We need a 15 kW AC servo motor with a built-in holding brake and position encoder. The buyers build injection moulding machines and machine tools. They approve a sample, then order on yearly contracts; I expect 2,000 a year. Rated speed is 1500 rpm, top 2000. Torque is 95.4 N m continuous in 40 °C air and 221 N m peak, from a 400 V amplifier that gives 37 A rated and 85 A peak. Some axes hang, so the brake must hold at least 100 N m with the power off, worn or new, and release on 24 V plus or minus 10 %. The amplifier expects 131,072 counts a turn over a 5 V serial link. Their fitters must be able to change the encoder on the machine without opening the motor.

It bolts to existing machines: 220 mm square flange, 200 h7 pilot, four M12 screws on a 235 mm circle, shaft 55 m6 by 110 with a 16 x 10 x 90 key and an M20 end thread. Apart from the connectors and the label, stay within the 220 square. The cables end in MIL-DTL-5015 plugs: 32-17 power, 10SL-3 brake, 20-29 encoder. Keep it under 700 mm overall, plugs and cable bends included, and under 110 kg for their hoists. The shaft sees 5,000 N radially at mid-length plus 2,150 N axially; I want 15,000 hours from the bearings at 1500 rpm. The air carries oil mist and plastic dust, so IP67 with plugs on, except at the shaft opening.

Aim for a factory cost of 2,500 dollars. We have presses, mills, grinders, gear cutting, sheet metal and welding, moulding, winding and electronics assembly, and lathes that take 500 mm. Foundries, forges, extruders, and rubber and plastics firms supply us.

**Design reasoning**

**What the shaft asks for**

15,000 W at 25 turns a second is 95.5 N m, so the rating is consistent. The 5,000 N acts 55 mm from the shaft tip. With bearings 423 mm apart and the load 84.5 mm outside the front one, the front bearing carries 5,000 x (1 + 84.5/423) = 6.0 kN and the rear 1.0 kN. The front bearing also takes the 2,150 N of thrust. At the root of the 55 mm shaft end, bending is 5,000 x 55 / 16,300 = 17 MPa, and peak torque adds 7 MPa of shear. The sharp corner there and the circlip groove behind it may raise the bending fourfold, to 68 MPa. C45 bears about 200 in fatigue, so the shaft is not in danger. Heat, bearing life and fitting everything inside a 220 mm square are the real problems.

**95 N m with no fan**

A fan would let the active part shrink. It would also need its own supply, and it would pull oil mist and dust through the fins. I choose a sealed permanent-magnet motor that cools through its skin and flange.

Inside the 220 square I can fit a stator 190 mm across with a 112 mm bore. A stack 264 mm long then needs 95.4 / (2π x 0.055² x 0.264) = 19 kPa of shear in the air gap, which is usual without a fan. A longer stack would run cooler. Each millimetre adds about 0.2 kg: stator steel 0.09, shaft and core 0.06, the rest copper, magnets and housing. Using up the 700 mm would add 65 mm and 13 kg, and 113 kg breaks the mass limit. I stop at 264.

The rotor has eight poles, so the iron sees 133 Hz at 2000 rpm. That calls for thin sheet: about 507 stampings of 0.5 mm M400-50A, bonded into one stack. There are 36 slots, each holding two coil sides of four turns. A turn is 14 strands of 0.9 mm wire, 8.9 mm², so 37 A means 4.2 A/mm². Liners and end insulators are aramid paper; wedges and separators are glass-polyester, because the whole system must stand class F heat.

Magnets are bonded on round steel core rings in six rows of eight and bound with glass tape. The rotor is 109.8 mm over the tape, leaving 1.1 mm to the stator. Straight rows cog, by an estimated 2.6 N m each way. Skewing them would slow the bonding, so with the cost aim in mind I keep them straight.

**A housing that is all section**

A sand-cast iron housing is the familiar answer. This one has about 3.4 litres of metal: 9 kg in aluminium, 25 kg in iron. Iron would take the motor from 100 to about 115 kg. Aluminium could also be cast, but the fins run the full length, so one extrusion die gives them without machining. The cost aim settles it: 6063-T6, extruded, sawn and bored.

Aluminium grows away from the steel stack by 0.0022 mm per degree across the bore. I bore 0.3 mm under size and fit the housing at 190 °C. At 110 °C, 0.1 mm of grip is left, an estimated 2.5 MPa. Over 258 mm, with friction of 0.1, that holds roughly 3,600 N m.

The bearing housings are different. An aluminium seat for a 140 mm bearing would open by 0.13 mm over 80 degrees, so front flange and rear bracket are sand-cast grey iron. Spigots centre them, and four M10 screws hold each. The screws sit in a wide land on each side of the housing, where no fin groove cuts the thread.

**Bearings and shaft**

Radial and axial load together make about 7.4 kN equivalent at the front. A 6213, rated near 58 kN, would last about 5,400 hours. A 6313, rated near 92 kN, lasts about 21,000. I take the 6313, with C3 clearance because the press fit and the warm inner ring use up most of it. A circlip on the shaft and a screwed retainer behind the outer ring locate it both ways. The rear 6209 floats against a 250 N wave washer, since housing and shaft differ by about 0.3 mm in length when warm.

The C45 shaft is 583 mm long and our lathes stop at 500. It is roughed on the mill and then ground between centres. That is dear, but a shaft joined from two pieces would put a joint in the torque path.

**Holding a hanging axis**

A permanent-magnet brake is compact, but it releases only within a band of coil current, which heat and a 10 % supply swing both disturb. I use springs to close and a coil to open. Twelve springs of 241 N push a steel armature against a friction disc, backed by an end plate. Two faces at 74.5 mm mean radius and friction 0.28 hold 2 x 0.28 x 2,890 x 0.0745, or about 120 N m. When wear has opened the air gap from 0.2 to 0.43 mm, the springs have lost about 110 N and it holds 116 N m.

The brake bolts into the rear bracket on the bench, ahead of the rear bearing. The shaft arrives with that bearing already fitted, so everything in the brake must let an 85 mm ring through. This sets the 87 mm bore of field core and armature and the large spline, 20 teeth of module 5. Six ground spacers set the air gap and stop the armature turning.

**An encoder that comes off alone**

A code disc on the motor shaft would save two bearings and a coupling. But the 0.3 mm of heat growth would move it against its sensor, and a fitter would have to set that gap on the machine. The encoder therefore has its own turned aluminium housing, short shaft and two 688 bearings, joined by a bellows coupling with 1 mm of end float. Its disc has 512 lines, each divided into 256: 131,072 counts.

To change it, a key must reach a set screw of the coupling through a slot in the encoder's housing. If the housing were dowelled, the shaft would have to bring that screw round to the slot. On a hanging axis that means opening the brake while the encoder may be dead, and the load can fall. So there is no dowel, and the brake stays shut. The fitter takes off the cover, unplugs the board, removes three M3 screws and turns the housing about its own shaft until the slot faces the set screw. He loosens that and pulls the encoder off.

The new one goes on in reverse, with the flat of its shaft under the set screw. That screw then ends flush with the coupling. If it stands 0.5 mm proud, it has missed the flat, the stored angle is false, and a hanging load could fall when the brake opens. So the fitter checks it through the slot, and props a hanging axis until the motor has held it once. The three M3 screws stand 105, 120 and 135 degrees apart, so the housing fits in one position only. Every disc is bonded in a fixture that holds housing and flat alike, so the angle already stored stays true and the brake need not open to find a new one. The screw holes are 0.4 mm wider than the screws, 33 mm from the axis, so from one encoder to the next it can shift by 0.7 degrees, and I allow 1 degree for disc and flat. With four pole pairs that makes 6.8 electrical degrees, which cost about 0.7 % of the torque.

**Getting the wires out**

An encoder receptacle on the rear would stand out 21 mm and leave 44 mm for plug and cable bend. That is too tight, so all three connectors face up. The power leads rise through a 44 mm window into a hollow pedestal, with enough length to lift the receptacle 24 mm for assembly. A spare turn of encoder wire lets the cover come away. No wire crosses a moving joint. Pedestal, brake connector block and encoder cover are thin, hollow shapes, so they are die cast in A380. The spigot O-rings are squeezed from 2 to 1.6 mm; flat nitrile gaskets seal the connectors.

**Order of assembly**

The wound stator goes into the hot housing from the rear, down to a land. The rotor is built with its hub, both bearings and the front flange, then guided in from the front. The bracket slides on with the brake inside, the rear bearing finding its bore before the spline teeth meet. Encoder, cover, and the power and encoder receptacles follow. The brake is serviced by taking off the encoder and then the bracket. On a hanging axis nothing then holds the load, so it must first be lowered onto a stop or pinned.

**Check**

- Rated and peak torque, and speed, on the given amplifier: to be tested. The peak needs 221 / 85 = 2.60 N m per ampere; the rating gives 95.4 / 37 = 2.58, before the iron saturates. So the torque at 85 A must first be worked out, and turns or stack added if it falls short. I estimate the winding at about 120 °C at rated load, with the flange on a heavy iron plate.
- Length: met, 635 mm of 700, with the plugs pointing up; a cable bent rearward has 86 mm from its plug's axis. Mass: met, 100 kg of 110.
- 220 square, flange, shaft end and plugs: met, with the pilot at 199.98 mm, the shaft at 55.02, and only connectors and label outside the square.
- Brake torque: to be tested. It is 120 N m new and 116 worn at a friction of 0.28, which must stay above about 0.24.
- Release at 21.6 V: to be tested. I estimate 4.7 kN of pull hot, at the new gap, against 2.9 kN of springs. At 0.43 mm the two are about equal, which leaves no margin: the wear limit must be set at a smaller gap, from the measured pull, or the coil made stronger.
- Bearing life: met on paper, about 21,000 hours against 15,000, or 18,000 if the thrust pulls outward and the wave washer adds to it; grease life at this heat is to be tested.
- Counts: met on paper, 131,072. The circuit that divides the lines and the serial link are not shown; the amplifier's protocol must be asked for and the board's circuit drawn to it. Encoder change: met, at any shaft angle with the brake shut. How closely the stored angle stays true is to be tested.
- IP67: to be tested.
- Cost: not costed; that must be done for 2,000 a year, against the 2,500 dollars, before release. The extruded housing, sand castings and straight magnet rows serve it.

Weak spots I accept: 0.5 mm slot liners that take room from the copper; and the milled shaft. Three more stay open: cogging, which needs skewed rows if the buyers find the sample too rough; nitrile seals near their heat limit, to become fluorocarbon if they run above 100 °C; and no winding thermometer, so protection rests on the amplifier's overload trip, and a thermistor must go in unless the buyers can show that the trip suffices. The bracket's thick arms need a riser each, and the first castings should be cut open.

design.py (build123d, millimetres) builds the pieces and their assembly, and ends with product, the parts list, where each made piece names the folder of its shop programs. Its other words: bodies: what moves as one, the first standing still; joins: how the copies of a body hold; joints: a tree, each at 0 in the pose drawn; after: joints that move first; stops: copies that meet at the end of a range; springs: their two ends; cables: drawn only; order: each copy with the way it comes from, and how far; show: about six seconds of the product at work; stands: false if it is held, hung or bolted down; mounted: what a wall, door or bench holds; yearly: how many are made in a year; spec: the ratings, loads, sizes and flows of such a product; drives: what moves each axis; tools: tool points with their payload. Part 1 of 3:

FILE: design.py
"""AC servo motor, 15 kW, 1500 rpm, 400 V, with a spring-applied brake and an optical encoder.

A station is a place along the shaft: 0 on the mounting face, negative toward the encoder.
Round pieces are built about their own Z.
"""
import functools
import math

from build123d import *


# ---- Outline: four arms on a round shell
HALF = 110  # half the frame size, and the height of the axis
ARM = 65  # half the width of an arm
SHELL_R = 103
CORNER_FILLET = 4
DRAFT = 1  # degrees, outside faces of the castings
PITCH = {2: 0.4, 2.5: 0.45, 3: 0.5, 4: 0.7, 5: 0.8, 6: 1, 8: 1.25, 10: 1.5, 20: 2.5}  # ISO 261 coarse
TAP_DRILL = {2: 1.6, 2.5: 2.05, 3: 2.5, 4: 3.3, 5: 4.2, 6: 5, 8: 6.8, 10: 8.5, 20: 17.5}
CLEAR = {2: 2.2, 2.5: 2.9, 3: 3.4, 4: 4.5, 5: 5.5, 6: 6.6, 8: 9, 10: 11}  # ISO 273

# ---- Front flange
FLANGE_L = 32
PLATE_T = 18
FLANGE_CORNER_D, FLANGE_ROUND = 270, 20
PILOT_D, PILOT_H = 199.98, 4  # 200 h7
RELIEF_D, RELIEF_H = 184, 2
SHAFT_HOLE_D = 66
MOUNT_CIRCLE, MOUNT_D, MOUNT_SPOT_D, SPOT_DEPTH = 235, 13.5, 24, 2  # for four M12 screws
FRAME_SCREW = (51, 97)  # in the wide land of the top arm; the other three follow by quarter turns
FRAME_BORE_D, FRAME_BORE_DEPTH, FRAME_THREAD = 18, 13.5, 28
DOWEL_AT, DOWEL_D, DOWEL_L, DOWEL_IN, DOWEL_HOLE_D, DOWEL_HOLE_DEPTH = (-57, 93), 6, 16, 10, 6.2, 8
SPIGOT_D, FRONT_SPIGOT_L, REAR_SPIGOT_L = 191.9, 9, 7
SEAL_BORE, SEAL_CORD, SEAL_GROOVE_D, SEAL_GROOVE_W, SEAL_LAND = 188, 2, 188.8, 2.5, 2.5

# ---- Housing
HOUSING_L = 350
X_HOUSING = -FLANGE_L - HOUSING_L  # its rear end
STATOR_D, STATOR_SHRINK = 190, 0.3  # the housing goes on at 190 C, and still grips by 0.1 at 110 C
BORE_D = STATOR_D - STATOR_SHRINK
SEAT_D, SEAT_L = 192, 10
ENTRY_D, ENTRY_L, LAND_D, UNDERCUT_D, UNDERCUT_W = 191, 3, 186, 190.4, 6  # the stack enters from the rear and stops on the land
FIN_GAP, FIN_PITCH, FIN_COUNT, FIRST_GAP, FIN_ROUND = 5, 8, 13, 36.5, 0.8
TOP_GROOVE_W, TOP_GROOVES = 7, (36, -36, -46)
FLUTE_PITCH, FLUTE_DEPTH, FLUTE_FIRST, WALL_FLUTES, SHELL_FLUTES = 2, 0.5, 85.5, 12, 7
LIFT_HOLES, LIFT_THREAD, LIFT_MOUTH = ((-155, -57), (-225, 57)), 16, 10.5  # station and offset; M8 for DIN 580 eyebolts
X_BED, BED_W, BED_DEPTH, BED_R = -302.5, 76, 0.4, 5.5  # milled flat and left bare, for the pedestal, its gasket and the earth lug
BED = HALF - BED_DEPTH
X_WINDOW, WINDOW_D = -349, 44
X_EARTH, EARTH_OFFSET, EARTH_THREAD = -319, -7, 9
X_LABEL, LABEL_L, LABEL_W, LABEL_T, LABEL_R = -174, 72, 52, 0.2, 1.5

# ---- Bearings: bore, outside, width, inner ring's rim, outer ring's lip
FRONT_BEARING = (65, 140, 33, 88, 120)  # 6313-2RS C3
REAR_BEARING = (45, 85, 19, 57.6, 75.2)  # 6209-2RS C3; it passes through the brake
SMALL_BEARING = (8, 16, 5, 10.6, 13.8)  # 688-ZZ
X_FRONT_BEARING = -40  # the shaft's shoulder
X_REAR_BEARING = -437  # the shaft's shoulder
H6 = 0.012  # middle of the bearing bores' tolerance
K5 = 0.012
FRONT_RELIEF_D, FRONT_RELIEF_L = 124, 4
RETAINER_D, RETAINER_T, RETAINER_CIRCLE, RETAINER_BORE_D, X_RETAINER_SEAT = 172, 6, 158, 11, -8.3
RETAINER_GAP = 0.3  # to the flange, so that the screws clamp the outer ring
SEALING_RING_T = 1  # under the screws that pass into the motor
REAR_WAVE = (84, 74, 0.8, 4, 4)  # wave washer: outside, bore, thickness, height as fitted, waves
SMALL_WAVE = (15.8, 13, 0.2, 1, 3)
# DIN 471 by shaft size: thickness, groove diameter, groove width, lug height, back width, plier hole
CIRCLIP = {65: (2.5, 62, 2.65, 7.8, 6.3, 3), 55: (2, 52, 2.15, 7.2, 5, 2.5), 45: (1.75, 42.5, 1.85, 6.7, 4.7, 2.5)}

# ---- Stator
X_STACK, STACK_L = -82, 264  # front face of the stack
LAMINATION_T = 0.5  # each sheet of the stack, insulated on both faces
X_STACK_REAR = X_STACK - STACK_L
STATOR_BORE = 112
X_PIN, PIN_OFFSET, PIN_SUNK = -322, 8, 1  # under the pedestal, over a tooth; it only clocks the stack as it goes in
PIN_D, PIN_L, PIN_WALL, PIN_TAPER, PIN_SLIT = 4, 16, 0.8, 0.75, 0.6  # ISO 8752
RIM_SLOT_W, RIM_SLOT_FLOOR, RIM_SLOT_ROUND = 4.4, 92, 0.5  # runs along the stack, for the stacking key and the pin
SLOTS, TOOTH_W, SLOT_MOUTH, SLOT_TOP, SLOT_FLOOR, SLOT_ROUND = 36, 5.2, 2.4, 57, 84, 1.5
LINER_T, CUFF, STACKING_PLAY = 0.5, 3, 0.05
WEDGE_LEG, SEPARATOR_LEG, LAYER_R, PAPER_T = 4.5, 3, 73, 0.25  # their legs lap inside the liner
INSULATOR_D, INSULATOR_BORE, INSULATOR_T = 184, 113, 1
COIL_SPAN, COIL_LEG, COIL_SLANT, COIL_NOSE, LAYER_GAP = 4, 6, 18, 7, 0.6  # span in slots
PHASE_SLOTS, PHASE_REPEAT, PHASE_SHIFT = (0, 1, 5), 9, 3  # eight poles in 36 slots
JUMPER_R, JUMPER_D, JUMPER_FIRST, JUMPER_PITCH = 88, 4, 8, 6
TAPE_T = 0.5

# ---- Rotor
# The shaft is longer than the lathe takes, so it is roughed on the mill before grinding
X_TIP, OUTPUT_L, OUTPUT_D = 116, 110, 55.02  # 55 m6
KEY_W, KEY_H, KEYWAY_DEPTH, KEY_L, KEY_SETBACK = 16, 10, 6, 90, 5  # DIN 6885 A
KEYWAY_W = KEY_W - 0.04  # P9, a tight seat
END_THREAD, END_MOUTH = 40, 23  # M20
COLLAR_D, CORE_BORE, CORE_SHRINK, CORE_D, CORE_RINGS = 77, 70, 0.07, 99, 3
POLES, MAGNET_ROWS, MAGNET_T, MAGNET_ARC, BOND, BINDING_T = 8, 6, 5, 39, 0.03, 0.4
ROTOR_D = CORE_D + 2 * MAGNET_T
BALANCE_T = 10
X_HUB = -361.5  # the shaft's shoulder
HUB_BORE, HUB_SHRINK, HUB_L, HUB_KEY_L, HUB_KEYWAY = 55, 0.04, 30, 25, 4.3
X_HUB_SEAT_END, NECK_D, X_SHAFT_END = -398, 54, -461
STUB_D, STUB_L, STUB_FLAT, CENTRE_D, CENTRE_DEPTH, CENTRE_MOUTH = 7.98, 6, 3.5, 2, 4, 3.5

# ---- Rear bracket; its own Z points to the rear
BRACKET_L, BRACKET_HUB_L, BRACKET_HUB_D = 61, 30, 122
X_BRACKET = X_HOUSING - BRACKET_L
X_COVER = X_BRACKET - BRACKET_HUB_L
RIB_OFFSET, RIB_T, RIB_REACH = 24, 8, 89
PAD_D, PAD_H = 19, 2  # under the rear frame screws
ROOM_D, ROOM_L, BRAKE_SEAT_L, REAR_HOLE_D = 182, 50, 54, 50
COVER_SPIGOT_D, COVER_SPIGOT_L = 79.95, 5
COVER_SEAL_BORE, COVER_SEAL_CORD, COVER_GROOVE_D, COVER_GROOVE_W, COVER_SEAL_LAND = 77, 1.5, 77.6, 2, 1.5
BLOCK_SEAT, BLOCK_SEAT_W, BLOCK_SEAT_R, LEAD_HOLE_D = 107.6, 44, 4.5, 12

# ---- Brake; its own Z points to the rear
BRAKE_D, FIELD_BORE, FIELD_L = 181, 87, 33.5
COIL_BORE, COIL_D, COIL_L, COIL_SUNK = 117, 157, 25, 1
COIL_LEAD_D, LEAD_GROOVE_DEPTH = 6, 3  # the leads lie in a groove of the rim while the brake slides into the bracket
SPRINGS, SPRING_CIRCLE, SPRING_POCKET_D, SPRING_POCKET_L = 12, 102, 10.5, 25
SPRING_D, SPRING_WIRE, SPRING_COILS, SPRING_FREE = 10, 2, 8, 31.3  # 241 N each as fitted, for 120 N m at a friction of 0.28
AIR_GAP, ARMATURE_T, DISC_T, END_PLATE_T, END_PLATE_BORE = 0.2, 9.2, 6, 5.7, 127  # a hot coil still releases at an air gap of 0.43
DISC_D, LINING_BORE, LINING_RAISED, DISC_BOSS_D, DISC_BOSS_L = 157, 141, 0.7, 124, 4
SPLINE_PLAY, SPLINE_LEAD, HUB_CHAMFER = 0.15, 1.3, 1.5  # the disc's flared mouth and the hub's chamfer lead the teeth in
SPACERS, SPACER_CIRCLE, SPACER_TURN, SPACER_D, SPACER_THREAD, ARMATURE_NOTCH = 6, 168, 15, 9, 11, 9.4
SHIM_D, SHIM_BORE, SHIM_T = 158.8, 113, 0.05  # keeps the armature from sticking to the poles
POLE_GAP = AIR_GAP + SHIM_T
SPACER_L = DISC_T + ARMATURE_T + POLE_GAP
BRAKE_SCREWS, BRAKE_CIRCLE, BRAKE_THREAD, BRAKE_SPOT_D, BRAKE_DOWEL_AT = 6, 169, 12, 12, (RIB_OFFSET, -81)
SPLINE_MODULE, SPLINE_TEETH, PRESSURE_ANGLE = 5, 20, 20  # the rear bearing passes through the disc
X_FIELD = X_HOUSING - BRAKE_SEAT_L + FIELD_L  # the pole faces
X_ARMATURE = X_FIELD + POLE_GAP + ARMATURE_T
X_DISC = X_ARMATURE + DISC_T
X_END_PLATE = X_DISC + END_PLATE_T

# ---- Encoder; its own Z points to the rear
ENCODER_SCREWS, ENCODER_CIRCLE, ENCODER_THREAD = (15, 120, 240), 66, 9  # degrees; uneven, so that the encoder fits in one position only
ENCODER_D, ENCODER_L, ENCODER_PILOT_D, ENCODER_PILOT_L = 73, 22, 49.92, 3  # its pilot enters the bore that is cut with the rear bearing's seat
ENCODER_ROOM_D, ENCODER_ROOM_L, ENCODER_LIP, KEY_SLOT_W = 40, 8, 1, 6  # a key reaches the coupling through the slot; the unscrewed housing turns to bring it there
X_ENCODER = X_COVER - COVER_SPIGOT_L
X_DECK = X_ENCODER - ENCODER_L  # the face that carries detector and dust ring
BEARING_SPACER_L = ENCODER_L - ENCODER_ROOM_L - ENCODER_LIP - 2 * SMALL_BEARING[2] - SMALL_WAVE[3]
SPINDLE_L, SPINDLE_COLLAR_D, SPINDLE_COLLAR_L, TABLE_D, TABLE_T, BOSS_D, BOSS_L = 22, 10.4, 1, 20, 2, 11.9, 2
CODE_D, CODE_BORE, CODE_T, TRACK_R = 46, 12, 1, 20
COUPLING_D, COUPLING_L, COUPLING_HUB_L, BELLOWS_ROOT_D, BELLOWS_BORE, BELLOWS_FOLDS = 15, 23, 6, 11, 9.5, 6
RING_D, RING_WALL, RING_H, RING_CIRCLE, RING_TURN, RING_BOSS_D, RING_THREAD = 58, 1.6, 9, 63, 60, 6.4, 7
EMITTER_ARM_W, EMITTER_ARM_H, EMITTER_HOLE, EMITTER_FLANGE_HOLE, EMITTER_FLANGE_L = 7, 4, 3.1, 4.1, 1.2
MAIN_BOARD_T, BOARD_EAR_R, DETECTOR_T, DETECTOR_R, DETECTOR_EDGES = 1.6, 3.5, 0.8, 27, (-16, 16, -12)  # left, right, top
DETECTOR_SCREWS, DETECTOR_THREAD = ((-9.5, -15), (9.5, -15)), 5
LINK_R, LINK_FIRST, LINK_PITCH = 24.8, 14, 3.6  # wires between the two boards, in two rows; degrees from the emitter
LINK_NETS = ("+5V", "GND", "POLE_A", "POLE_B", "MONITOR", "GND", "SINE_P", "SINE_N", "COSINE_P", "COSINE_N", "INDEX_P", "INDEX_N")
LOOP_R, LOOP_PITCH, LOOP_Z = 32.6, 1.1, 2.8  # the spare turn of the encoder's wires, behind the main board
SOCKET_Y, SOCKET_SIZE, SOCKET_PITCH, PLUG_OUT = 22.5, (9.5, 4.1, 4.25), 1.25, 2.5  # JST GH, five ways

# ---- Encoder cover; its own Z points to the rear
COVER_L, COVER_R, COVER_END, COVER_ROOM_R, COVER_ROUND = 46, 43.5, 3, 39.5, 2.5
COVER_RIM_R, COVER_RIM_T, COVER_SEAT_D, COVER_SEAT_L, CORE_DRAFT = 48, 4, 80, 6, 1.6
COVER_RIBS, COVER_RIB_H, COVER_RIB_W = 32, 3, 3.2
COVER_CIRCLE, EAR_D, EAR_L, EAR_WEB, COVER_THREAD = 109, 9.5, 18, 4.5, 10
TOWER_W, TOWER_TOP = 40, 64.5
TOWER_HOLE_D, TOWER_PAD, TOWER_WALL, TOWER_SOLID_L = 31, 5, 2.2, 17

# ---- Connectors, MIL-DTL-5015 box receptacles, style 3102
# flange, hole spacing, hole, flange thickness, shell, height, tail diameter, tail length, contact
POWER = (57.2, 44.45, 4.4, 3.2, 50.8, 22.4, 45, 7, 5.7)  # shell 32, thread 2-18 UNS
BRAKE = (25.4, 18.26, 3.2, 2.5, 15.9, 16.8, 15, 6, 1.6)  # shell 10SL, thread 5/8-24 UNEF
SIGNAL = (38.1, 29.36, 3.2, 2.5, 31.75, 21, 28, 7, 1.6)  # shell 20, thread 1 1/4-18 UNEF
X_POWER, X_BRAKE, X_SIGNAL = -345, -415, -498
CUP_L = 6  # crimp barrels and solder cups behind the tail
POWER_PIN, BRAKE_PIN_R, SIGNAL_PIN_R = 8, 2.8, (4.6, 10)
GASKET_T, GASKET_FITTED = 1, 0.8
PEDESTAL_GASKET_T, FEET_H = 2, 1.55  # the pedestal's feet set the squeeze: 14 to 30 % over the sheet's tolerance
CAP_GRIP = 0.6  # a cap's bore is so much under its thread
POWER_CAP, BRAKE_CAP = (54.4, 23, 6.5, 5), (19.4, 17.5, 7, 0)  # diameter, height, edge radius, the gate's dimple in the crown
DIMPLE_DEPTH = 0.6
PEDESTAL_H, PEDESTAL_WALL, PEDESTAL_ROUND = 32.5, 3.2, 3
PEDESTAL_FOOT, PEDESTAL_TOP = (-34.5, 41.5, 32), (-29.5, 29, 29.5)  # rear, front, half width
PEDESTAL_ROOF, PEDESTAL_HOLE_D, PEDESTAL_RIB, PEDESTAL_POCKET_R, PEDESTAL_THREAD, CAST_FILLET, RIB_DRAFT = 4, 46, 2.8, 3.6, 11, 0.6, 2.3
GASKET_BED = 50  # a cross in the pedestal's foot; its corners stand on the housing's bare bed, which earths it
BLOCK_W, BLOCK_H, BLOCK_ROUND, BLOCK_SCREWS = 41.5, 16, 2.5, 31
BLOCK_WALL, BLOCK_ROOF, BLOCK_HOLE_D, BLOCK_BOSS, BLOCK_THREAD = 3.2, 4.5, 16, 9.6, 9
BLOCK_NOSE, RECEPTACLE_THREAD = 6, 6  # the pillars reach under the receptacle's screws, whose threads are blind
LEAD_EYE_D, LUG_CLEAR = 8, 1  # the gaskets serve as grommets, and keep the leads off the metal's edges
LUG_T, LUG_D, LUG_REACH, LUG_BARREL_D, LUG_BARREL_L, LUG_TURN = 1.2, 10, 16, 7, 8, 211  # DIN 46234 5-10
POWER_LEAD_D, SLEEVE_T, SLEEVE_L = 4.6, 0.5, 7
# The power leads wind round each other under their receptacle, which lifts 24 mm on them
LEAD_STARTS = ((18, 2, 73), (-11, 108, 18), (-14, 83, 31))  # on the jumpers of U, V and W: y, heading, rise
LEAD_WAYS = (((9, 11, -6, 304, 17), (5, -8, 4, 209, 26)), ((-7, 11, -11, 25, 29), (7, 7, 0, 302, 32)),
             ((-17, 11, -10, 53, 7), (0, 17, -4, 345, 32)), ((-4, -15, 3, 147, 2), (-11, -1, 7, 85, 27)))  # U, V, W and earth: x, y, z, heading, rise
Z_BED = HALF + BED
Z_PEDESTAL = Z_BED + FEET_H
Z_POWER = Z_PEDESTAL + PEDESTAL_H + GASKET_FITTED
Z_BLOCK = HALF + BLOCK_SEAT + GASKET_FITTED
Z_BRAKE = Z_BLOCK + BLOCK_H + GASKET_FITTED
Z_SIGNAL = HALF + TOWER_TOP + GASKET_FITTED

UP, DOWN = (Align.CENTER, Align.CENTER, Align.MIN), (Align.CENTER, Align.CENTER, Align.MAX)


# ---------------------------------------------------------------- patterns and tools
def polar(r, angle):
    return (r * math.cos(math.radians(angle)), r * math.sin(math.radians(angle)))


def circle_of(diameter, count, first=0):
    return [polar(diameter / 2, first + 360 * k / count) for k in range(count)]


def square_of(side):
    return [(x * side / 2, y * side / 2) for x, y in ((1, 1), (-1, 1), (-1, -1), (1, -1))]


def pinwheel(x, y):
    return [(x, y), (-y, x), (-x, -y), (y, -x)]


def from_rear(points):
    """The same places, for a piece whose Z points to the rear."""
    return [(-x, y) for x, y in points]


def chamfered(profile):
    """A turned contour of (radius, z) corners; a third number is that corner's chamfer."""
    points = []
    for k, corner in enumerate(profile):
        if len(corner) == 2:
            points.append(corner)
            continue
        for other in (profile[k - 1], profile[(k + 1) % len(profile)]):
            share = corner[2] / math.dist(corner[:2], other[:2])
            points.append(tuple(corner[i] + (other[i] - corner[i]) * share for i in (0, 1)))
    return points


def half_section(profile):
    with BuildSketch(Plane.XZ) as section:
        with BuildLine():
            Polyline(*chamfered(profile), close=True)
        make_face()
    return section.sketch


def ring_section(bore, outside, z0, z1, edge=0):
    corners = [(bore / 2, z0), (outside / 2, z0), (outside / 2, z1), (bore / 2, z1)]
    return half_section([(*c, edge) if edge else c for c in corners])


def drill_depth(size, thread):
    return thread + 3 * PITCH[size]


def drilled(diameter, depth):
    """A blind hole down from z = 0, with the drill's point."""
    with BuildPart() as hole:
        revolve(half_section([(0, 0), (diameter / 2, 0), (diameter / 2, -depth), (0, -depth - 0.3 * diameter)]), Axis.Z)
    return hole.part


def tapped(size, thread, mouth=0):
    """A blind metric thread down from z = 0, with its tap drill and countersink."""
    core, depth, mouth = TAP_DRILL[size] / 2, drill_depth(size, thread), mouth or size + 0.6
    with BuildPart() as hole:
        revolve(half_section([(0, 0), (mouth / 2, 0), (size / 2, (size - mouth) / 2), (size / 2, -thread), (core, -thread), (core, -depth), (0, -depth - 0.6 * core)]), Axis.Z)
    return hole.part


def facing_down(z):
    """Turns a hole over, so that it enters from below at z."""
    return Location((0, 0, z), (180, 0, 0))


def on_top(x, y, z):
    """A place on a face that looks along +Y."""
    return Location((x, y, z), (-90, 0, 0))


def cross_outline():
    with BuildSketch() as cross:
        Rectangle(2 * HALF, 2 * ARM)
        Rectangle(2 * ARM, 2 * HALF)
        Circle(SHELL_R)
        fillet([v for v in cross.vertices() if math.hypot(v.X, v.Y) < SHELL_R + 1], CORNER_FILLET)
    return cross.sketch


# ---------------------------------------------------------------- housing
@functools.cache
def housing_section():
    """The extruded section without its bore."""
    gaps = [FIRST_GAP - FIN_PITCH * k for k in range(FIN_COUNT)]
    with BuildSketch() as section:
        add(cross_outline())
        for turns, offsets, width in (((90, 180, 270), gaps, FIN_GAP), ((0,), TOP_GROOVES, TOP_GROOVE_W)):  # each groove ends on the shell, in a round root
            with Locations(*[Rot(0, 0, turn) * Pos(at, math.sqrt(SHELL_R**2 - at**2) + ARM / 2) for turn in turns for at in offsets]):
                SlotOverall(ARM, width, rotation=90, mode=Mode.SUBTRACT)
        fillet([v for v in section.vertices() if max(abs(v.X), abs(v.Y)) > HALF - 0.01], FIN_ROUND)
        walls = [(ARM, FLUTE_FIRST + FLUTE_PITCH * k) for k in range(WALL_FLUTES)]
        shell = [polar(SHELL_R, 45 + math.degrees(FLUTE_PITCH / SHELL_R) * (k - SHELL_FLUTES // 2)) for k in range(SHELL_FLUTES)]
        with PolarLocations(0, 4):  # fine flutes in the recessed corners
            with Locations(*walls, *[(y, x) for x, y in walls], *[Location(p, 45) for p in shell]):
                RegularPolygon(FLUTE_DEPTH, 4, mode=Mode.SUBTRACT)
    return section.sketch


LAND_Z = X_STACK - X_HOUSING
HOUSING_REAR = [(SEAT_D / 2, 0, 1), (SEAT_D / 2, SEAT_L), (ENTRY_D / 2, SEAT_L), (BORE_D / 2, SEAT_L + ENTRY_L)]
HOUSING_UNDERCUT = [(BORE_D / 2, LAND_Z - UNDERCUT_W), (UNDERCUT_D / 2, LAND_Z - UNDERCUT_W), (UNDERCUT_D / 2, LAND_Z)]
HOUSING_FRONT = [(SEAT_D / 2, HOUSING_L, 1), (SEAT_D / 2, HOUSING_L - SEAT_L), (LAND_D / 2, HOUSING_L - SEAT_L, 0.5), (LAND_D / 2, LAND_Z)]
POWER_SCREWS = square_of(POWER[1])


def make_housing():
    with BuildPart() as housing:
        extrude(housing_section(), amount=HOUSING_L)
        mouths = [[(0, z + way), (SEAT_D / 2 + 2, z + way), (SEAT_D / 2 + 2, z)] for z, way in ((0, -1), (HOUSING_L, 1))]
        revolve(half_section(mouths[0] + HOUSING_REAR + HOUSING_UNDERCUT + (mouths[1] + HOUSING_FRONT)[::-1]), Axis.Z, mode=Mode.SUBTRACT)
        for face in (facing_down(0), Pos(0, 0, HOUSING_L)):
            with Locations(*[Pos(*p) * face for p in pinwheel(*FRAME_SCREW)]):
                add(tapped(10, FRAME_THREAD), mode=Mode.SUBTRACT)
            with Locations(Pos(*DOWEL_AT) * face):
                add(drilled(DOWEL_D - 0.02, DOWEL_IN), mode=Mode.SUBTRACT)
        with Locations(*[on_top(y, HALF, x - X_HOUSING) for x, y in LIFT_HOLES]):
            add(tapped(8, LIFT_THREAD, LIFT_MOUTH), mode=Mode.SUBTRACT)
        with BuildSketch(Plane(on_top(0, BED, 0))):  # the bed runs out at the rear end, and in the grooves at its sides
            RectangleRounded(BED_W, 2 * (X_BED - X_HOUSING), BED_R)
        extrude(amount=2 * BED_DEPTH, mode=Mode.SUBTRACT)
        with Locations(*[on_top(y, BED, X_POWER + x - X_HOUSING) for x, y in POWER_SCREWS]):
            add(tapped(4, PEDESTAL_THREAD), mode=Mode.SUBTRACT)
        with Locations(on_top(EARTH_OFFSET, BED, X_EARTH - X_HOUSING)):
            add(tapped(5, EARTH_THREAD), mode=Mode.SUBTRACT)
        with Locations(on_top(PIN_OFFSET, BED, X_PIN - X_HOUSING)):
            CounterSinkHole(PIN_D / 2, PIN_D / 2 + 0.4, depth=HALF / 2, counter_sink_angle=90)
        with Locations(on_top(0, BED, X_WINDOW - X_HOUSING)):  # way for the phase leads
            Cylinder(WINDOW_D / 2, HALF / 2, align=DOWN, mode=Mode.SUBTRACT)
    return housing.part


# ---------------------------------------------------------------- front flange
def flange_body(front=0, rear=0):
    """The cast outside: the plate and its neck, with stock on the two faces if asked for."""
    grow = front * math.tan(math.radians(DRAFT))
    with BuildPart() as body:
        with BuildSketch(Plane.XY.offset(front)) as outline:
            Rectangle(2 * (HALF + grow), 2 * (HALF + grow))
            Circle(FLANGE_CORNER_D / 2 + grow, mode=Mode.INTERSECT)
            fillet(outline.vertices(), FLANGE_ROUND)
        extrude(amount=-(front + FLANGE_L + rear), taper=DRAFT)
        with BuildPart(mode=Mode.PRIVATE) as recess:  # room for a mounting screw and its key
            with BuildSketch(Plane.XY.offset(-PLATE_T)) as corner:
                with Locations((ARM + 0.3, ARM + 0.3)):
                    Rectangle(HALF, HALF, align=Align.MIN)
                Circle(SHELL_R + 0.3, mode=Mode.SUBTRACT)
                fillet([v for v in corner.vertices() if math.hypot(v.X, v.Y) < SHELL_R + 1], CORNER_FILLET + 1)
            extrude(amount=-PLATE_T - 2, taper=-1.5 * DRAFT)
            fillet([e for e in recess.edges().group_by(Axis.Z)[-1] if max(e.center().X, e.center().Y) < 1.3 * HALF], CORNER_FILLET)
        with PolarLocations(0, 4):
            add(recess.part, mode=Mode.SUBTRACT)
    return body.part


X_FRONT_SPIGOT = -FLANGE_L - FRONT_SPIGOT_L
X_BEARING_STOP = X_FRONT_BEARING + FRONT_BEARING[2]
FLANGE_PILOT = [(RELIEF_D / 2, PILOT_H), (PILOT_D / 2, PILOT_H, 0.8), (PILOT_D / 2, 0)]
FLANGE_SPIGOT = [(FRONT_BEARING[1] / 2, X_FRONT_SPIGOT), (SPIGOT_D / 2, X_FRONT_SPIGOT, 1), (SPIGOT_D / 2, -FLANGE_L)]
FLANGE_POCKET = [(RETAINER_D / 2, X_FRONT_SPIGOT), ((FRONT_BEARING[1] + H6) / 2, X_FRONT_SPIGOT, 0.5), ((FRONT_BEARING[1] + H6) / 2, X_BEARING_STOP), (FRONT_RELIEF_D / 2, X_BEARING_STOP),
                 (FRONT_RELIEF_D / 2, X_BEARING_STOP + FRONT_RELIEF_L), (SHAFT_HOLE_D / 2, X_BEARING_STOP + FRONT_RELIEF_L, 0.5), (SHAFT_HOLE_D / 2, PILOT_H)]
MOUNT_HOLES = circle_of(MOUNT_CIRCLE, 4, 45)
RETAINER_SCREWS = circle_of(RETAINER_CIRCLE, 4)


def make_front_flange():
    with BuildPart() as flange:
        add(flange_body())
        revolve(half_section([(0, 0), (0, PILOT_H - RELIEF_H), (RELIEF_D / 2, PILOT_H - RELIEF_H), *FLANGE_PILOT]), Axis.Z)
        revolve(half_section([(0, -FLANGE_L), (0, X_FRONT_SPIGOT), *FLANGE_SPIGOT]), Axis.Z)
        revolve(half_section([(0, X_FRONT_SPIGOT - 1), *FLANGE_POCKET, (0, PILOT_H)]), Axis.Z, mode=Mode.SUBTRACT)
        revolve(ring_section(SEAL_GROOVE_D, SEAT_D + 1, -FLANGE_L - SEAL_LAND, -FLANGE_L - SEAL_LAND - SEAL_GROOVE_W), Axis.Z, mode=Mode.SUBTRACT)
        with Locations(*MOUNT_HOLES):
            Hole(MOUNT_D / 2)
        with Locations(*[(*p, SPOT_DEPTH - PLATE_T) for p in MOUNT_HOLES]):
            Cylinder(MOUNT_SPOT_D / 2, PLATE_T, align=DOWN, mode=Mode.SUBTRACT)
        with Locations(*pinwheel(*FRAME_SCREW)):
            CounterBoreHole(CLEAR[10] / 2, FRAME_BORE_D / 2, FRAME_BORE_DEPTH)
        with Locations(*RETAINER_SCREWS):
            CounterBoreHole(CLEAR[6] / 2, RETAINER_BORE_D / 2, -X_RETAINER_SEAT)
        with Locations(Pos(*DOWEL_AT) * facing_down(-FLANGE_L)):
            add(drilled(DOWEL_HOLE_D, DOWEL_HOLE_DEPTH), mode=Mode.SUBTRACT)
    return flange.part


X_RETAINER = X_FRONT_SPIGOT - RETAINER_GAP
RETAINER_LIP = X_FRONT_BEARING - X_RETAINER
RETAINER_PILOT_D = FRONT_BEARING[1] - 0.1


def make_bearing_retainer():
    with BuildPart() as retainer:
        revolve(half_section([(FRONT_RELIEF_D / 2, -RETAINER_T, 0.3), (RETAINER_D / 2, -RETAINER_T, 0.3), (RETAINER_D / 2, 0, 0.3), (RETAINER_PILOT_D / 2, 0),
                              (RETAINER_PILOT_D / 2, RETAINER_LIP, 0.3), (FRONT_RELIEF_D / 2, RETAINER_LIP, 0.3)]), Axis.Z)
        with Locations(*RETAINER_SCREWS):
            Hole(6 / 2)  # M6
    return retainer.part


# ---------------------------------------------------------------- rear bracket
BRACKET_END = BRACKET_L + BRACKET_HUB_L
REAR_FRAME_SCREWS = from_rear(pinwheel(*FRAME_SCREW))


def bracket_body(front=0, rear=0):
    """The cast outside: the cross, the hub with its ribs and the screw pads, with stock on the faces if asked for."""
    with BuildPart() as body:
        extrude(cross_outline(), amount=BRACKET_L, taper=DRAFT)
        fillet([e for e in body.edges().filter_by(GeomType.LINE) if abs(e.center().Z - BRACKET_L / 2) < 1 and max(abs(e.center().X), abs(e.center().Y)) > HALF - 2], 3)
        fillet(body.edges().group_by(Axis.Z)[-1], 2)
        if front:
            extrude(body.faces().sort_by(Axis.Z)[0], amount=front)
        with BuildSketch(Plane.XY.offset(BRACKET_L)) as hub:
            Circle(BRACKET_HUB_D / 2 + 0.8)
            with PolarLocations(0, 4), Locations((RIB_OFFSET, 0)):
                SlotOverall(2 * RIB_REACH + 1.6, RIB_T + 0.8, rotation=90)
            fillet([v for v in hub.vertices() if math.hypot(v.X, v.Y) < BRACKET_HUB_D / 2 + 2], 3)
        extrude(amount=BRACKET_HUB_L + rear, taper=1.5 * DRAFT)
        fillet(body.faces().filter_by(Plane.XY).sort_by(Axis.Z)[-2].inner_wires()[0].edges(), 2)
        with Locations(*[(*p, BRACKET_L) for p in REAR_FRAME_SCREWS]):
            Cone(PAD_D / 2, PAD_D / 2 - (PAD_H + rear) / 4, PAD_H + rear, align=UP)
    return body.part


WAVE_SEAT = X_HOUSING - X_REAR_BEARING + REAR_BEARING[2] + REAR_WAVE[3]
BRAKE_SEAT_D, REAR_BORE_D = BRAKE_D + 0.08, REAR_BEARING[1] + H6
BRACKET_SPIGOT = [(ROOM_D / 2, -REAR_SPIGOT_L), (SPIGOT_D / 2, -REAR_SPIGOT_L, 1), (SPIGOT_D / 2, 0)]
BRACKET_ROOM = [(SPIGOT_D / 2, -REAR_SPIGOT_L), (ROOM_D / 2, -REAR_SPIGOT_L, 1), (ROOM_D / 2, ROOM_L - 1), (BRAKE_SEAT_D / 2, ROOM_L), (BRAKE_SEAT_D / 2, BRAKE_SEAT_L)]
BRACKET_POCKET = [(REAR_BORE_D / 2, BRAKE_SEAT_L, 1), (REAR_BORE_D / 2, WAVE_SEAT), (REAR_HOLE_D / 2, WAVE_SEAT, 0.5), (REAR_HOLE_D / 2, BRACKET_END + COVER_SPIGOT_L)]
COVER_SPIGOT = [(REAR_HOLE_D / 2, BRACKET_END + COVER_SPIGOT_L), (COVER_SPIGOT_D / 2, BRACKET_END + COVER_SPIGOT_L, 0.5), (COVER_SPIGOT_D / 2, BRACKET_END)]
BRAKE_HOLES = circle_of(BRAKE_CIRCLE, BRAKE_SCREWS)
COVER_SCREWS = circle_of(COVER_CIRCLE, 4, 45)
ENCODER_HOLES = [polar(ENCODER_CIRCLE / 2, turn) for turn in ENCODER_SCREWS]


def make_rear_bracket():
    with BuildPart() as bracket:
        add(bracket_body())
        revolve(half_section([*BRACKET_SPIGOT, (ROOM_D / 2 - 2, 0), (ROOM_D / 2 - 2, -REAR_SPIGOT_L)]), Axis.Z)
        revolve(half_section([*COVER_SPIGOT, (REAR_HOLE_D / 2, BRACKET_END)]), Axis.Z)
        revolve(half_section([(0, -REAR_SPIGOT_L - 1), *BRACKET_ROOM, *BRACKET_POCKET, (0, BRACKET_END + COVER_SPIGOT_L)]), Axis.Z, mode=Mode.SUBTRACT)
        revolve(ring_section(SEAL_GROOVE_D, SEAT_D + 1, -SEAL_LAND, -SEAL_LAND - SEAL_GROOVE_W), Axis.Z, mode=Mode.SUBTRACT)
        revolve(ring_section(COVER_GROOVE_D, COVER_SEAT_D + 1, BRACKET_END + COVER_SEAL_LAND, BRACKET_END + COVER_SEAL_LAND + COVER_GROOVE_W), Axis.Z, mode=Mode.SUBTRACT)
        with Locations(*REAR_FRAME_SCREWS):
            Hole(CLEAR[10] / 2)
        with Locations(*[(*p, BRACKET_L) for p in BRAKE_HOLES]):
            CounterBoreHole(CLEAR[6] / 2, BRAKE_SPOT_D / 2, SPOT_DEPTH, depth=BRACKET_L - BRAKE_SEAT_L)
        with Locations(*[(*p, BRACKET_END) for p in COVER_SCREWS]):
            add(tapped(4, COVER_THREAD), mode=Mode.SUBTRACT)
        with Locations(*[(*p, BRACKET_END + COVER_SPIGOT_L) for p in ENCODER_HOLES]):
            add(tapped(3, ENCODER_THREAD), mode=Mode.SUBTRACT)
        with Locations(Pos(*from_rear([DOWEL_AT])[0]) * facing_down(0), Pos(*BRAKE_DOWEL_AT) * facing_down(BRAKE_SEAT_L)):
            add(drilled(DOWEL_HOLE_D, DOWEL_HOLE_DEPTH), mode=Mode.SUBTRACT)
        seat = on_top(0, BLOCK_SEAT, X_HOUSING - X_BRAKE)
        with BuildSketch(Plane(seat)):  # flat seat for the brake connector's block
            RectangleRounded(BLOCK_SEAT_W, BLOCK_SEAT_W, BLOCK_SEAT_R)
        extrude(amount=HALF - BLOCK_SEAT, mode=Mode.SUBTRACT)
        with Locations(seat):
            Cylinder(LEAD_HOLE_D / 2, BLOCK_SEAT - ROOM_D / 2 + 1, align=DOWN, mode=Mode.SUBTRACT)
            with Locations(*square_of(BLOCK_SCREWS)):
                add(tapped(3, BLOCK_THREAD + 2), mode=Mode.SUBTRACT)
    return bracket.part


# ---------------------------------------------------------------- stator
def slot_half(radius):
    """Half the slot's width between teeth of even width."""
    half = math.pi / SLOTS
    return radius * math.tan(half) - TOOTH_W / 2 / math.cos(half)


def both_sides(half):
    return [(x, -y) for x, y in half] + half[::-1]


def slot_side(inset=0):
    top, floor = SLOT_TOP + inset, SLOT_FLOOR - inset
    return [(STATOR_BORE / 2 - 1, SLOT_MOUTH / 2), (top, SLOT_MOUTH / 2), (top, slot_half(top) - inset), (floor, slot_half(floor) - inset)]


def slotted_ring(outside, bore, inset=0):
    with BuildSketch() as slot:
        Polygon(*both_sides(slot_side(inset)), align=None)
        fillet(slot.vertices().group_by(Axis.X)[-1], SLOT_ROUND - inset)
    with BuildSketch() as ring:
        Circle(outside / 2)
        Circle(bore / 2, mode=Mode.SUBTRACT)
        with PolarLocations(0, SLOTS):
            add(slot.sketch, mode=Mode.SUBTRACT)
    return ring.sketch


def make_stator_lamination():
    """The whole stack of sheets, which baked varnish bonds into one piece."""
    with BuildPart() as lamination:
        with BuildSketch():
            add(slotted_ring(STATOR_D, STATOR_BORE))
            with Locations((PIN_OFFSET, RIM_SLOT_FLOOR)):
                RectangleRounded(RIM_SLOT_W, RIM_SLOT_W, RIM_SLOT_ROUND, align=(Align.CENTER, Align.MIN), mode=Mode.SUBTRACT)
        extrude(amount=STACK_L)
    return lamination.part


def make_end_insulator():
    """Its narrower slots keep liners and wedges off the sharp edges of the steel."""
    with BuildPart() as insulator:
        extrude(slotted_ring(INSULATOR_D, INSULATOR_BORE, STACKING_PLAY), amount=INSULATOR_T)
    return insulator.part


LINER_TOP, LINER_FLOOR, LINER_ROUND = SLOT_TOP + STACKING_PLAY, SLOT_FLOOR - STACKING_PLAY, SLOT_ROUND - STACKING_PLAY
SEPARATOR_TOP = LAYER_R - LINER_T / 2


def slot_room(start, end, inset, corner):
    """A length of the slot, inset from the liner's outside."""
    with BuildSketch() as room:
        Polygon(*both_sides([(r, slot_half(r) - STACKING_PLAY - inset) for r in (start, end)]), align=None)
        if corner:
            fillet(room.vertices().group_by(Axis.X)[-1], corner)
    return room.sketch


def make_slot_liner():
    """It runs up to the tooth tips."""
    with BuildPart() as liner:
        with BuildSketch():
            add(slot_room(LINER_TOP, LINER_FLOOR, 0, LINER_ROUND))
            add(slot_room(LINER_TOP - 1, LINER_FLOOR - LINER_T, LINER_T, LINER_ROUND - LINER_T), mode=Mode.SUBTRACT)
        extrude(amount=STACK_L + 2 * CUFF)
    return liner.part


def slot_cap(top, leg, length):
    """A channel inside the liner, open toward the slot's floor."""
    with BuildPart() as cap:
        with BuildSketch() as section:
            add(slot_room(top, top + leg, LINER_T, 0))
            fillet(section.vertices().group_by(Axis.X)[0], LINER_T / 2)
            add(slot_room(top + LINER_T, top + leg + 1, 2 * LINER_T, 0), mode=Mode.SUBTRACT)
        extrude(amount=length)
    return cap.part


def make_slot_wedge():
    return slot_cap(LINER_TOP, WEDGE_LEG, STACK_L + 2 * CUFF)


def make_slot_separator():
    """It parts the two coil sides of a slot, and runs on to the phase paper."""
    return slot_cap(SEPARATOR_TOP, SEPARATOR_LEG, STACK_L + 2 * COIL_LEG)


COIL_INSET = LINER_T + 0.01
COIL_TOP, COIL_FLOOR = LINER_TOP + WEDGE_LEG + 0.35, LINER_FLOOR - COIL_INSET
COIL_SWEEP = COIL_SPAN * 180 / SLOTS  # from a slot to the coil's nose


@functools.cache
def lap_coil():
    """One coil: it goes out in the floor of a slot and comes back under the wedge four slots on. The stack's rear face is z = 0."""
    ends = [(COIL_LEG + COIL_SLANT * k / 2, k / 2) for k in range(3)]
    stations = [(-z, f) for z, f in ends[::-1]] + [(STACK_L + z, f) for z, f in ends]
    with BuildSketch() as floor_side:
        add(slot_room(LAYER_R + LAYER_GAP / 2, COIL_FLOOR, COIL_INSET, 0))
        chamfer(floor_side.vertices().group_by(Axis.X)[-1], 1.1 * (LINER_ROUND - LINER_T))
    with BuildPart() as coil:
        for bundle, first, way in ((floor_side.sketch, 0, 1), (slot_room(COIL_TOP, LAYER_R - LAYER_GAP / 2, COIL_INSET, 0), 2 * COIL_SWEEP, -1)):
            loft([Pos(0, 0, z) * Rot(0, 0, first + way * f * COIL_SWEEP) * bundle for z, f in stations], ruled=True)
        with Locations((0, 0, -COIL_LEG)):
            add(make_slot_separator(), mode=Mode.SUBTRACT)
        between_legs = slot_room(LINER_TOP + COIL_INSET, COIL_TOP + 1, LINER_T + COIL_INSET, 0)  # of the wedge
        extrude(Pos(0, 0, -CUFF) * Rot(0, 0, 2 * COIL_SWEEP) * between_legs, amount=STACK_L + 2 * CUFF, dir=(0, 0, 1))
        for z, way in ((stations[0][0], -1), (stations[-1][0], 1)):
            with BuildPart(mode=Mode.PRIVATE) as nose:
                extrude(slot_room(COIL_TOP, COIL_FLOOR, COIL_INSET, 0), amount=way * COIL_NOSE)
                fillet(nose.edges().group_by(Axis.Z)[-(way > 0)].filter_by(Axis.Y), COIL_NOSE - 1)
            add(Pos(0, 0, z) * Rot(0, 0, COIL_SWEEP) * nose.part)
    return coil.part


def jumper_z(phase):
    return -JUMPER_FIRST - JUMPER_PITCH * phase


def phase_winding(phase):
    turns = [360 / SLOTS * (first + slot + PHASE_SHIFT * phase) for first in range(0, SLOTS, PHASE_REPEAT) for slot in PHASE_SLOTS]
    swept = COIL_SWEEP * (-jumper_z(phase) - COIL_LEG) / COIL_SLANT
    with BuildPart() as winding:
        with Locations(*[Rot(0, 0, turn) for turn in turns]):
            add(lap_coil())
        with Locations(*[Rot(0, 0, turn + swept) * Pos(COIL_FLOOR - 2, 0, jumper_z(phase)) for turn in turns]):
            Box(JUMPER_R - COIL_FLOOR + 2, 2, 2, align=(Align.MIN, Align.CENTER, Align.CENTER))
        revolve(ring_section(2 * JUMPER_R - JUMPER_D, 2 * JUMPER_R + JUMPER_D, jumper_z(phase) - JUMPER_D / 2, jumper_z(phase) + JUMPER_D / 2, 0.9), Axis.Z)
    return winding.part


def make_phase_u():
    return phase_winding(0)


def make_phase_v():
    return phase_winding(1)


def make_phase_w():
    return phase_winding(2)


def make_phase_paper():
    """It lies between the two layers of an end winding, where the phases cross."""
    with BuildPart() as paper:
        revolve(ring_section(2 * (LAYER_R - PAPER_T) + 0.06, 2 * LAYER_R + 0.06, 0, COIL_SLANT), Axis.Z)
    return paper.part


def make_end_turn_tape():
    bore = 2 * math.hypot(COIL_FLOOR, slot_half(COIL_FLOOR) - STACKING_PLAY - LINER_T)
    with BuildPart() as tape:
        revolve(ring_section(bore, bore + 2 * TAPE_T, -2, 2), Axis.Z)
    return tape.part


# ---------------------------------------------------------------- rotor
X_SHOULDER = X_TIP - OUTPUT_L
X_COLLAR = X_STACK + BALANCE_T
FRONT_SEAT_D, REAR_SEAT_D = FRONT_BEARING[0] + K5, REAR_BEARING[0] + K5
CORE_SEAT_D, HUB_SEAT_D = CORE_BORE + CORE_SHRINK, HUB_BORE + HUB_SHRINK
X_STUB = X_SHAFT_END - STUB_L

SHAFT = [(0, X_TIP), (OUTPUT_D / 2, X_TIP, 1.5), (OUTPUT_D / 2, X_SHOULDER), (FRONT_SEAT_D / 2, X_SHOULDER, 1), (FRONT_SEAT_D / 2, X_FRONT_BEARING), (COLLAR_D / 2, X_FRONT_BEARING, 0.4),
         (COLLAR_D / 2, X_COLLAR, 0.4), (CORE_SEAT_D / 2, X_COLLAR), (CORE_SEAT_D / 2, X_HUB, 1), (HUB_SEAT_D / 2, X_HUB), (HUB_SEAT_D / 2, X_HUB_SEAT_END, 0.4), (NECK_D / 2, X_HUB_SEAT_END),
         (NECK_D / 2, X_REAR_BEARING, 0.4), (REAR_SEAT_D / 2, X_REAR_BEARING), (REAR_SEAT_D / 2, X_SHAFT_END, 1), (STUB_D / 2, X_SHAFT_END), (STUB_D / 2, X_STUB, 0.4), (0, X_STUB)]
X_REAR_CLIP = X_REAR_BEARING - REAR_BEARING[2]
X_HUB_CLIP = X_HUB - HUB_L
GROOVE_FLANK = {65: X_BEARING_STOP, 55: X_HUB_CLIP - CIRCLIP[55][2], 45: X_REAR_CLIP - CIRCLIP[45][2]}  # the rear flank, by shaft size
X_KEY, X_HUB_KEY = X_TIP - KEY_SETBACK - KEY_L / 2, X_HUB - HUB_L / 2
KEYWAYS, KEYWAY_FLOOR = ((X_KEY, KEY_L), (X_HUB_KEY, HUB_KEY_L)), HUB_BORE / 2 - KEYWAY_DEPTH


def circlip_groove(size):
    return ring_section(CIRCLIP[size][1], size + 1, GROOVE_FLANK[size], GROOVE_FLANK[size] + CIRCLIP[size][2])


def keyway(station, length):
    with BuildSketch(Plane(on_top(0, KEYWAY_FLOOR, station))) as slot:
        SlotOverall(length, KEYWAY_W, rotation=90)
    return slot.sketch


def make_shaft():
    with BuildPart() as shaft:
        revolve(half_section(SHAFT), Axis.Z)
        for size in GROOVE_FLANK:
            revolve(circlip_groove(size), Axis.Z, mode=Mode.SUBTRACT)
        for station, length in KEYWAYS:
            extrude(keyway(station, length), amount=KEY_H, mode=Mode.SUBTRACT)
        with Locations((0, STUB_FLAT, X_STUB)):  # flat for the coupling's set screw
            Box(STUB_D, STUB_D, STUB_L, align=(Align.CENTER, Align.MIN, Align.MIN), mode=Mode.SUBTRACT)
        with Locations((0, 0, X_TIP)):
            add(tapped(20, END_THREAD, END_MOUTH), mode=Mode.SUBTRACT)
        with Locations(facing_down(X_STUB)):  # centre for grinding
            add(drilled(CENTRE_D, CENTRE_DEPTH), mode=Mode.SUBTRACT)
            Cone(0, CENTRE_MOUTH / 2, CENTRE_MOUTH / 2, align=DOWN, mode=Mode.SUBTRACT)
    return shaft.part


CORE_L, MAGNET_L = STACK_L / CORE_RINGS, STACK_L / MAGNET_ROWS


def make_rotor_core():
    with BuildPart() as core:
        revolve(ring_section(CORE_BORE, CORE_D, 0, CORE_L, 0.5), Axis.Z)
    return core.part


def make_balance_ring():
    with BuildPart() as ring:
        revolve(ring_section(CORE_BORE, ROTOR_D, 0, BALANCE_T, 0.5), Axis.Z)
    return ring.part


def make_magnet():
    with BuildPart() as magnet:
        revolve(ring_section(CORE_D + 2 * BOND, ROTOR_D, 0.05, MAGNET_L - 0.05, 0.3), Axis.Z, MAGNET_ARC)
    return magnet.part


def make_magnet_binding():
    with BuildPart() as binding:
        revolve(ring_section(ROTOR_D + BOND, ROTOR_D + 2 * BINDING_T, -BALANCE_T / 2, STACK_L + BALANCE_T / 2), Axis.Z)
    return binding.part


# ---------------------------------------------------------------- brake
def spline_outline(play=0.0, flare=0.0):
    """The involute teeth of the hub, one on +X; with play, the room that they need in the disc; with flare, its mouth."""
    pitch, angle = SPLINE_MODULE * SPLINE_TEETH / 2, math.radians(PRESSURE_ANGLE)
    base, tip, root = pitch * math.cos(angle), pitch + SPLINE_MODULE + 4 * play + flare, pitch - 1.25 * SPLINE_MODULE + (0.35 * SPLINE_MODULE + flare if play else 0)

    def half(r):
        roll = math.acos(min(base / r, 1))
        return math.degrees(math.pi / 2 / SPLINE_TEETH + math.tan(angle) - angle - math.tan(roll) + roll + (play + flare) / r)

    flank, step, foot = (base, pitch + 0.2 * SPLINE_MODULE, tip), 360 / SPLINE_TEETH, half(base) * base / root
    with BuildSketch() as outline:
        with BuildLine():
            for middle in (step * k for k in range(SPLINE_TEETH)):
                for side in (-1, 1):
                    Line(polar(root, middle + side * foot), polar(base, middle + side * half(base)))
                    ThreePointArc(*[polar(r, middle + side * half(r)) for r in flank])
                ThreePointArc(*[polar(tip, middle + side * half(tip)) for side in (-1, 0, 1)])
                ThreePointArc(polar(root, middle + foot), polar(root, middle + step / 2), polar(root, middle + step - foot))
        make_face()
        if not play:  # the hob's rounded tip
            fillet([v for v in outline.vertices() if math.hypot(v.X, v.Y) < root + 0.01], 0.38 * SPLINE_MODULE)
    return outline.sketch


HUB_TIP_D = SPLINE_MODULE * (SPLINE_TEETH + 2)


def make_brake_hub():
    with BuildPart() as hub:
        extrude(spline_outline(), amount=HUB_L)
        revolve(half_section([(HUB_TIP_D / 2 - HUB_CHAMFER, HUB_L), (HUB_TIP_D / 2 + 1, HUB_L), (HUB_TIP_D / 2 + 1, HUB_L - HUB_CHAMFER - 1)]), Axis.Z, mode=Mode.SUBTRACT)
        revolve(half_section([(0, 0), (HUB_BORE / 2 + 1, 0), (HUB_BORE / 2, 1), (HUB_BORE / 2, HUB_L - 0.3), (HUB_BORE / 2 + 0.3, HUB_L), (0, HUB_L)]), Axis.Z, mode=Mode.SUBTRACT)
        Box(HUB_BORE / 2 + HUB_KEYWAY, KEY_W, HUB_L, align=(Align.MIN, Align.CENTER, Align.MIN), mode=Mode.SUBTRACT)
    return hub.part


def disc_front(stock=0):
    """The contour of the disc's front, from the axis over the spline's boss to the rim."""
    slope = math.tan(math.radians(DRAFT))
    return [(0, -DISC_BOSS_L), (DISC_BOSS_D / 2 - 2 * DISC_BOSS_L * slope, -DISC_BOSS_L), (DISC_BOSS_D / 2, LINING_RAISED), (LINING_BORE / 2 - 1, LINING_RAISED),
            (LINING_BORE / 2 + stock / LINING_RAISED, -stock), (DISC_D / 2 + stock * slope, -stock)]


def disc_blank(stock=0):
    rim = DISC_D / 2 - (DISC_T + stock) * math.tan(math.radians(DRAFT))
    with BuildPart() as blank:
        revolve(half_section([*disc_front(stock), (rim, DISC_T + stock), (LINING_BORE / 2 + stock / LINING_RAISED, DISC_T + stock), (LINING_BORE / 2 - 1, DISC_T - LINING_RAISED), (0, DISC_T - LINING_RAISED)]), Axis.Z)
    return blank.part


def disc_spline():
    wide, narrow = SPLINE_PLAY + 0.13, scale(spline_outline(SPLINE_PLAY), 0.997, about=(0, 0, 0), mode=Mode.PRIVATE)
    with BuildPart() as room:
        loft([Pos(0, 0, -DISC_BOSS_L) * spline_outline(wide, SPLINE_LEAD), Pos(0, 0, 1.5 * SPLINE_LEAD - DISC_BOSS_L) * spline_outline(wide), Pos(0, 0, DISC_T) * narrow], ruled=True)
    return room.part


def make_friction_disc():
    with BuildPart() as disc:
        add(disc_blank())
        add(disc_spline(), mode=Mode.SUBTRACT)
    return disc.part


SPRING_POCKETS = circle_of(SPRING_CIRCLE, SPRINGS)
SPACER_HOLES = circle_of(SPACER_CIRCLE, SPACERS, SPACER_TURN)
COIL_LEAD_Z = X_FIELD - X_BRAKE


def make_field_core():
    with BuildPart() as core:
        revolve(ring_section(FIELD_BORE, BRAKE_D, 0, FIELD_L, 0.5), Axis.Z)
        revolve(ring_section(COIL_BORE, COIL_D, 0, COIL_L), Axis.Z, mode=Mode.SUBTRACT)
        with Locations(*SPRING_POCKETS):
            Cylinder(SPRING_POCKET_D / 2, SPRING_POCKET_L, align=UP, mode=Mode.SUBTRACT)
        with Locations(*[Pos(*p) * facing_down(0) for p in SPACER_HOLES]):
            add(tapped(5, SPACER_THREAD), mode=Mode.SUBTRACT)
        with Locations(*[(*p, FIELD_L) for p in BRAKE_HOLES]):
            add(tapped(6, BRAKE_THREAD), mode=Mode.SUBTRACT)
        with Locations((*BRAKE_DOWEL_AT, FIELD_L)):
            add(drilled(DOWEL_D - 0.02, DOWEL_IN), mode=Mode.SUBTRACT)
        with BuildSketch(Plane(on_top(0, BRAKE_D / 2, FIELD_L))):
            SlotCenterToCenter(2 * (FIELD_L - COIL_LEAD_Z), COIL_LEAD_D, rotation=90)
        extrude(amount=-LEAD_GROOVE_DEPTH, mode=Mode.SUBTRACT)
        with Locations(on_top(0, BRAKE_D / 2, COIL_LEAD_Z)):
            Cylinder(COIL_LEAD_D / 2, (BRAKE_D - COIL_D) / 2 + 1, align=DOWN, mode=Mode.SUBTRACT)
    return core.part


def make_brake_coil():
    with BuildPart() as coil:
        revolve(ring_section(COIL_BORE + 0.2, COIL_D - 0.2, COIL_SUNK, COIL_L, 1), Axis.Z)
    return coil.part


def make_residual_shim():
    with BuildPart() as shim:
        with BuildSketch():
            Circle(SHIM_D / 2)
            Circle(SHIM_BORE / 2, mode=Mode.SUBTRACT)
        extrude(amount=SHIM_T)
    return shim.part


def make_armature():
    with BuildPart() as armature:
        with BuildSketch():
            Circle(BRAKE_D / 2)
            Circle(FIELD_BORE / 2, mode=Mode.SUBTRACT)
            with PolarLocations(SPACER_CIRCLE / 2 + SPACER_D / 2, SPACERS, SPACER_TURN):  # notches slide on the spacers and take the torque
                SlotCenterToCenter(SPACER_D, ARMATURE_NOTCH, mode=Mode.SUBTRACT)
        extrude(amount=ARMATURE_T)
    return armature.part


SINK_D = 11.3  # for ISO 10642 M5


def make_end_plate():
    with BuildPart() as plate:
        with BuildSketch():
            Circle(BRAKE_D / 2)
            Circle(END_PLATE_BORE / 2, mode=Mode.SUBTRACT)
        extrude(amount=END_PLATE_T)
        with Locations(*[Pos(*p) * facing_down(0) for p in SPACER_HOLES]):
            CounterSinkHole(CLEAR[5] / 2, SINK_D / 2, counter_sink_angle=90)
    return plate.part


def make_brake_spacer():
    with BuildPart() as spacer:
        revolve(ring_section(CLEAR[5], SPACER_D, 0, SPACER_L, 0.2), Axis.Z)
    return spacer.part


def make_brake_spring():
    with BuildPart() as spring:
        revolve(ring_section(SPRING_D - 2 * SPRING_WIRE, SPRING_D, 0, SPRING_POCKET_L + POLE_GAP), Axis.Z)
    return spring.part


# ---------------------------------------------------------------- encoder
RING_SCREWS = circle_of(RING_CIRCLE, 3, RING_TURN)
ENCODER_SEAT_D, ENCODER_LIP_D = SMALL_BEARING[1] + 0.02, SMALL_BEARING[1] - 2  # the rings are bonded in while the wave washer preloads them
ENCODER_FRONT = [(ENCODER_ROOM_D / 2, -ENCODER_PILOT_L), (ENCODER_PILOT_D / 2, -ENCODER_PILOT_L, 0.5), (ENCODER_PILOT_D / 2, 0), (ENCODER_D / 2, 0, 0.3), (ENCODER_D / 2, ENCODER_L, 0.3)]
ENCODER_POCKET = [(ENCODER_D / 2, ENCODER_L), (ENCODER_SEAT_D / 2, ENCODER_L, 0.3), (ENCODER_SEAT_D / 2, ENCODER_ROOM_L + ENCODER_LIP), (ENCODER_LIP_D / 2, ENCODER_ROOM_L + ENCODER_LIP), (ENCODER_LIP_D / 2, ENCODER_ROOM_L)]


def make_encoder_housing():
    with BuildPart() as housing:
        revolve(half_section([*ENCODER_FRONT, *ENCODER_POCKET[1:], (ENCODER_ROOM_D / 2, ENCODER_ROOM_L)]), Axis.Z)
        with Locations((0, 0, KEY_SLOT_W)):
            Box(ENCODER_D, KEY_SLOT_W, KEY_SLOT_W + ENCODER_PILOT_L, align=(Align.MAX, Align.CENTER, Align.MAX), mode=Mode.SUBTRACT)
        with Locations(*ENCODER_HOLES):
            Hole(CLEAR[3] / 2)
        with Locations(*[(*p, ENCODER_L) for p in RING_SCREWS]):
            add(tapped(2.5, RING_THREAD), mode=Mode.SUBTRACT)
        with Locations(*[(*p, ENCODER_L) for p in DETECTOR_SCREWS]):
            add(tapped(2, DETECTOR_THREAD), mode=Mode.SUBTRACT)
    return housing.part


BEARING_SPACER_D, BEARING_SPACER_BORE = SMALL_BEARING[1] - 0.1, SMALL_WAVE[1]


def make_bearing_spacer():
    with BuildPart() as spacer:
        revolve(ring_section(BEARING_SPACER_BORE, BEARING_SPACER_D, 0, BEARING_SPACER_L), Axis.Z)
    return spacer.part


TABLE_Z = SPINDLE_COLLAR_L + TABLE_T
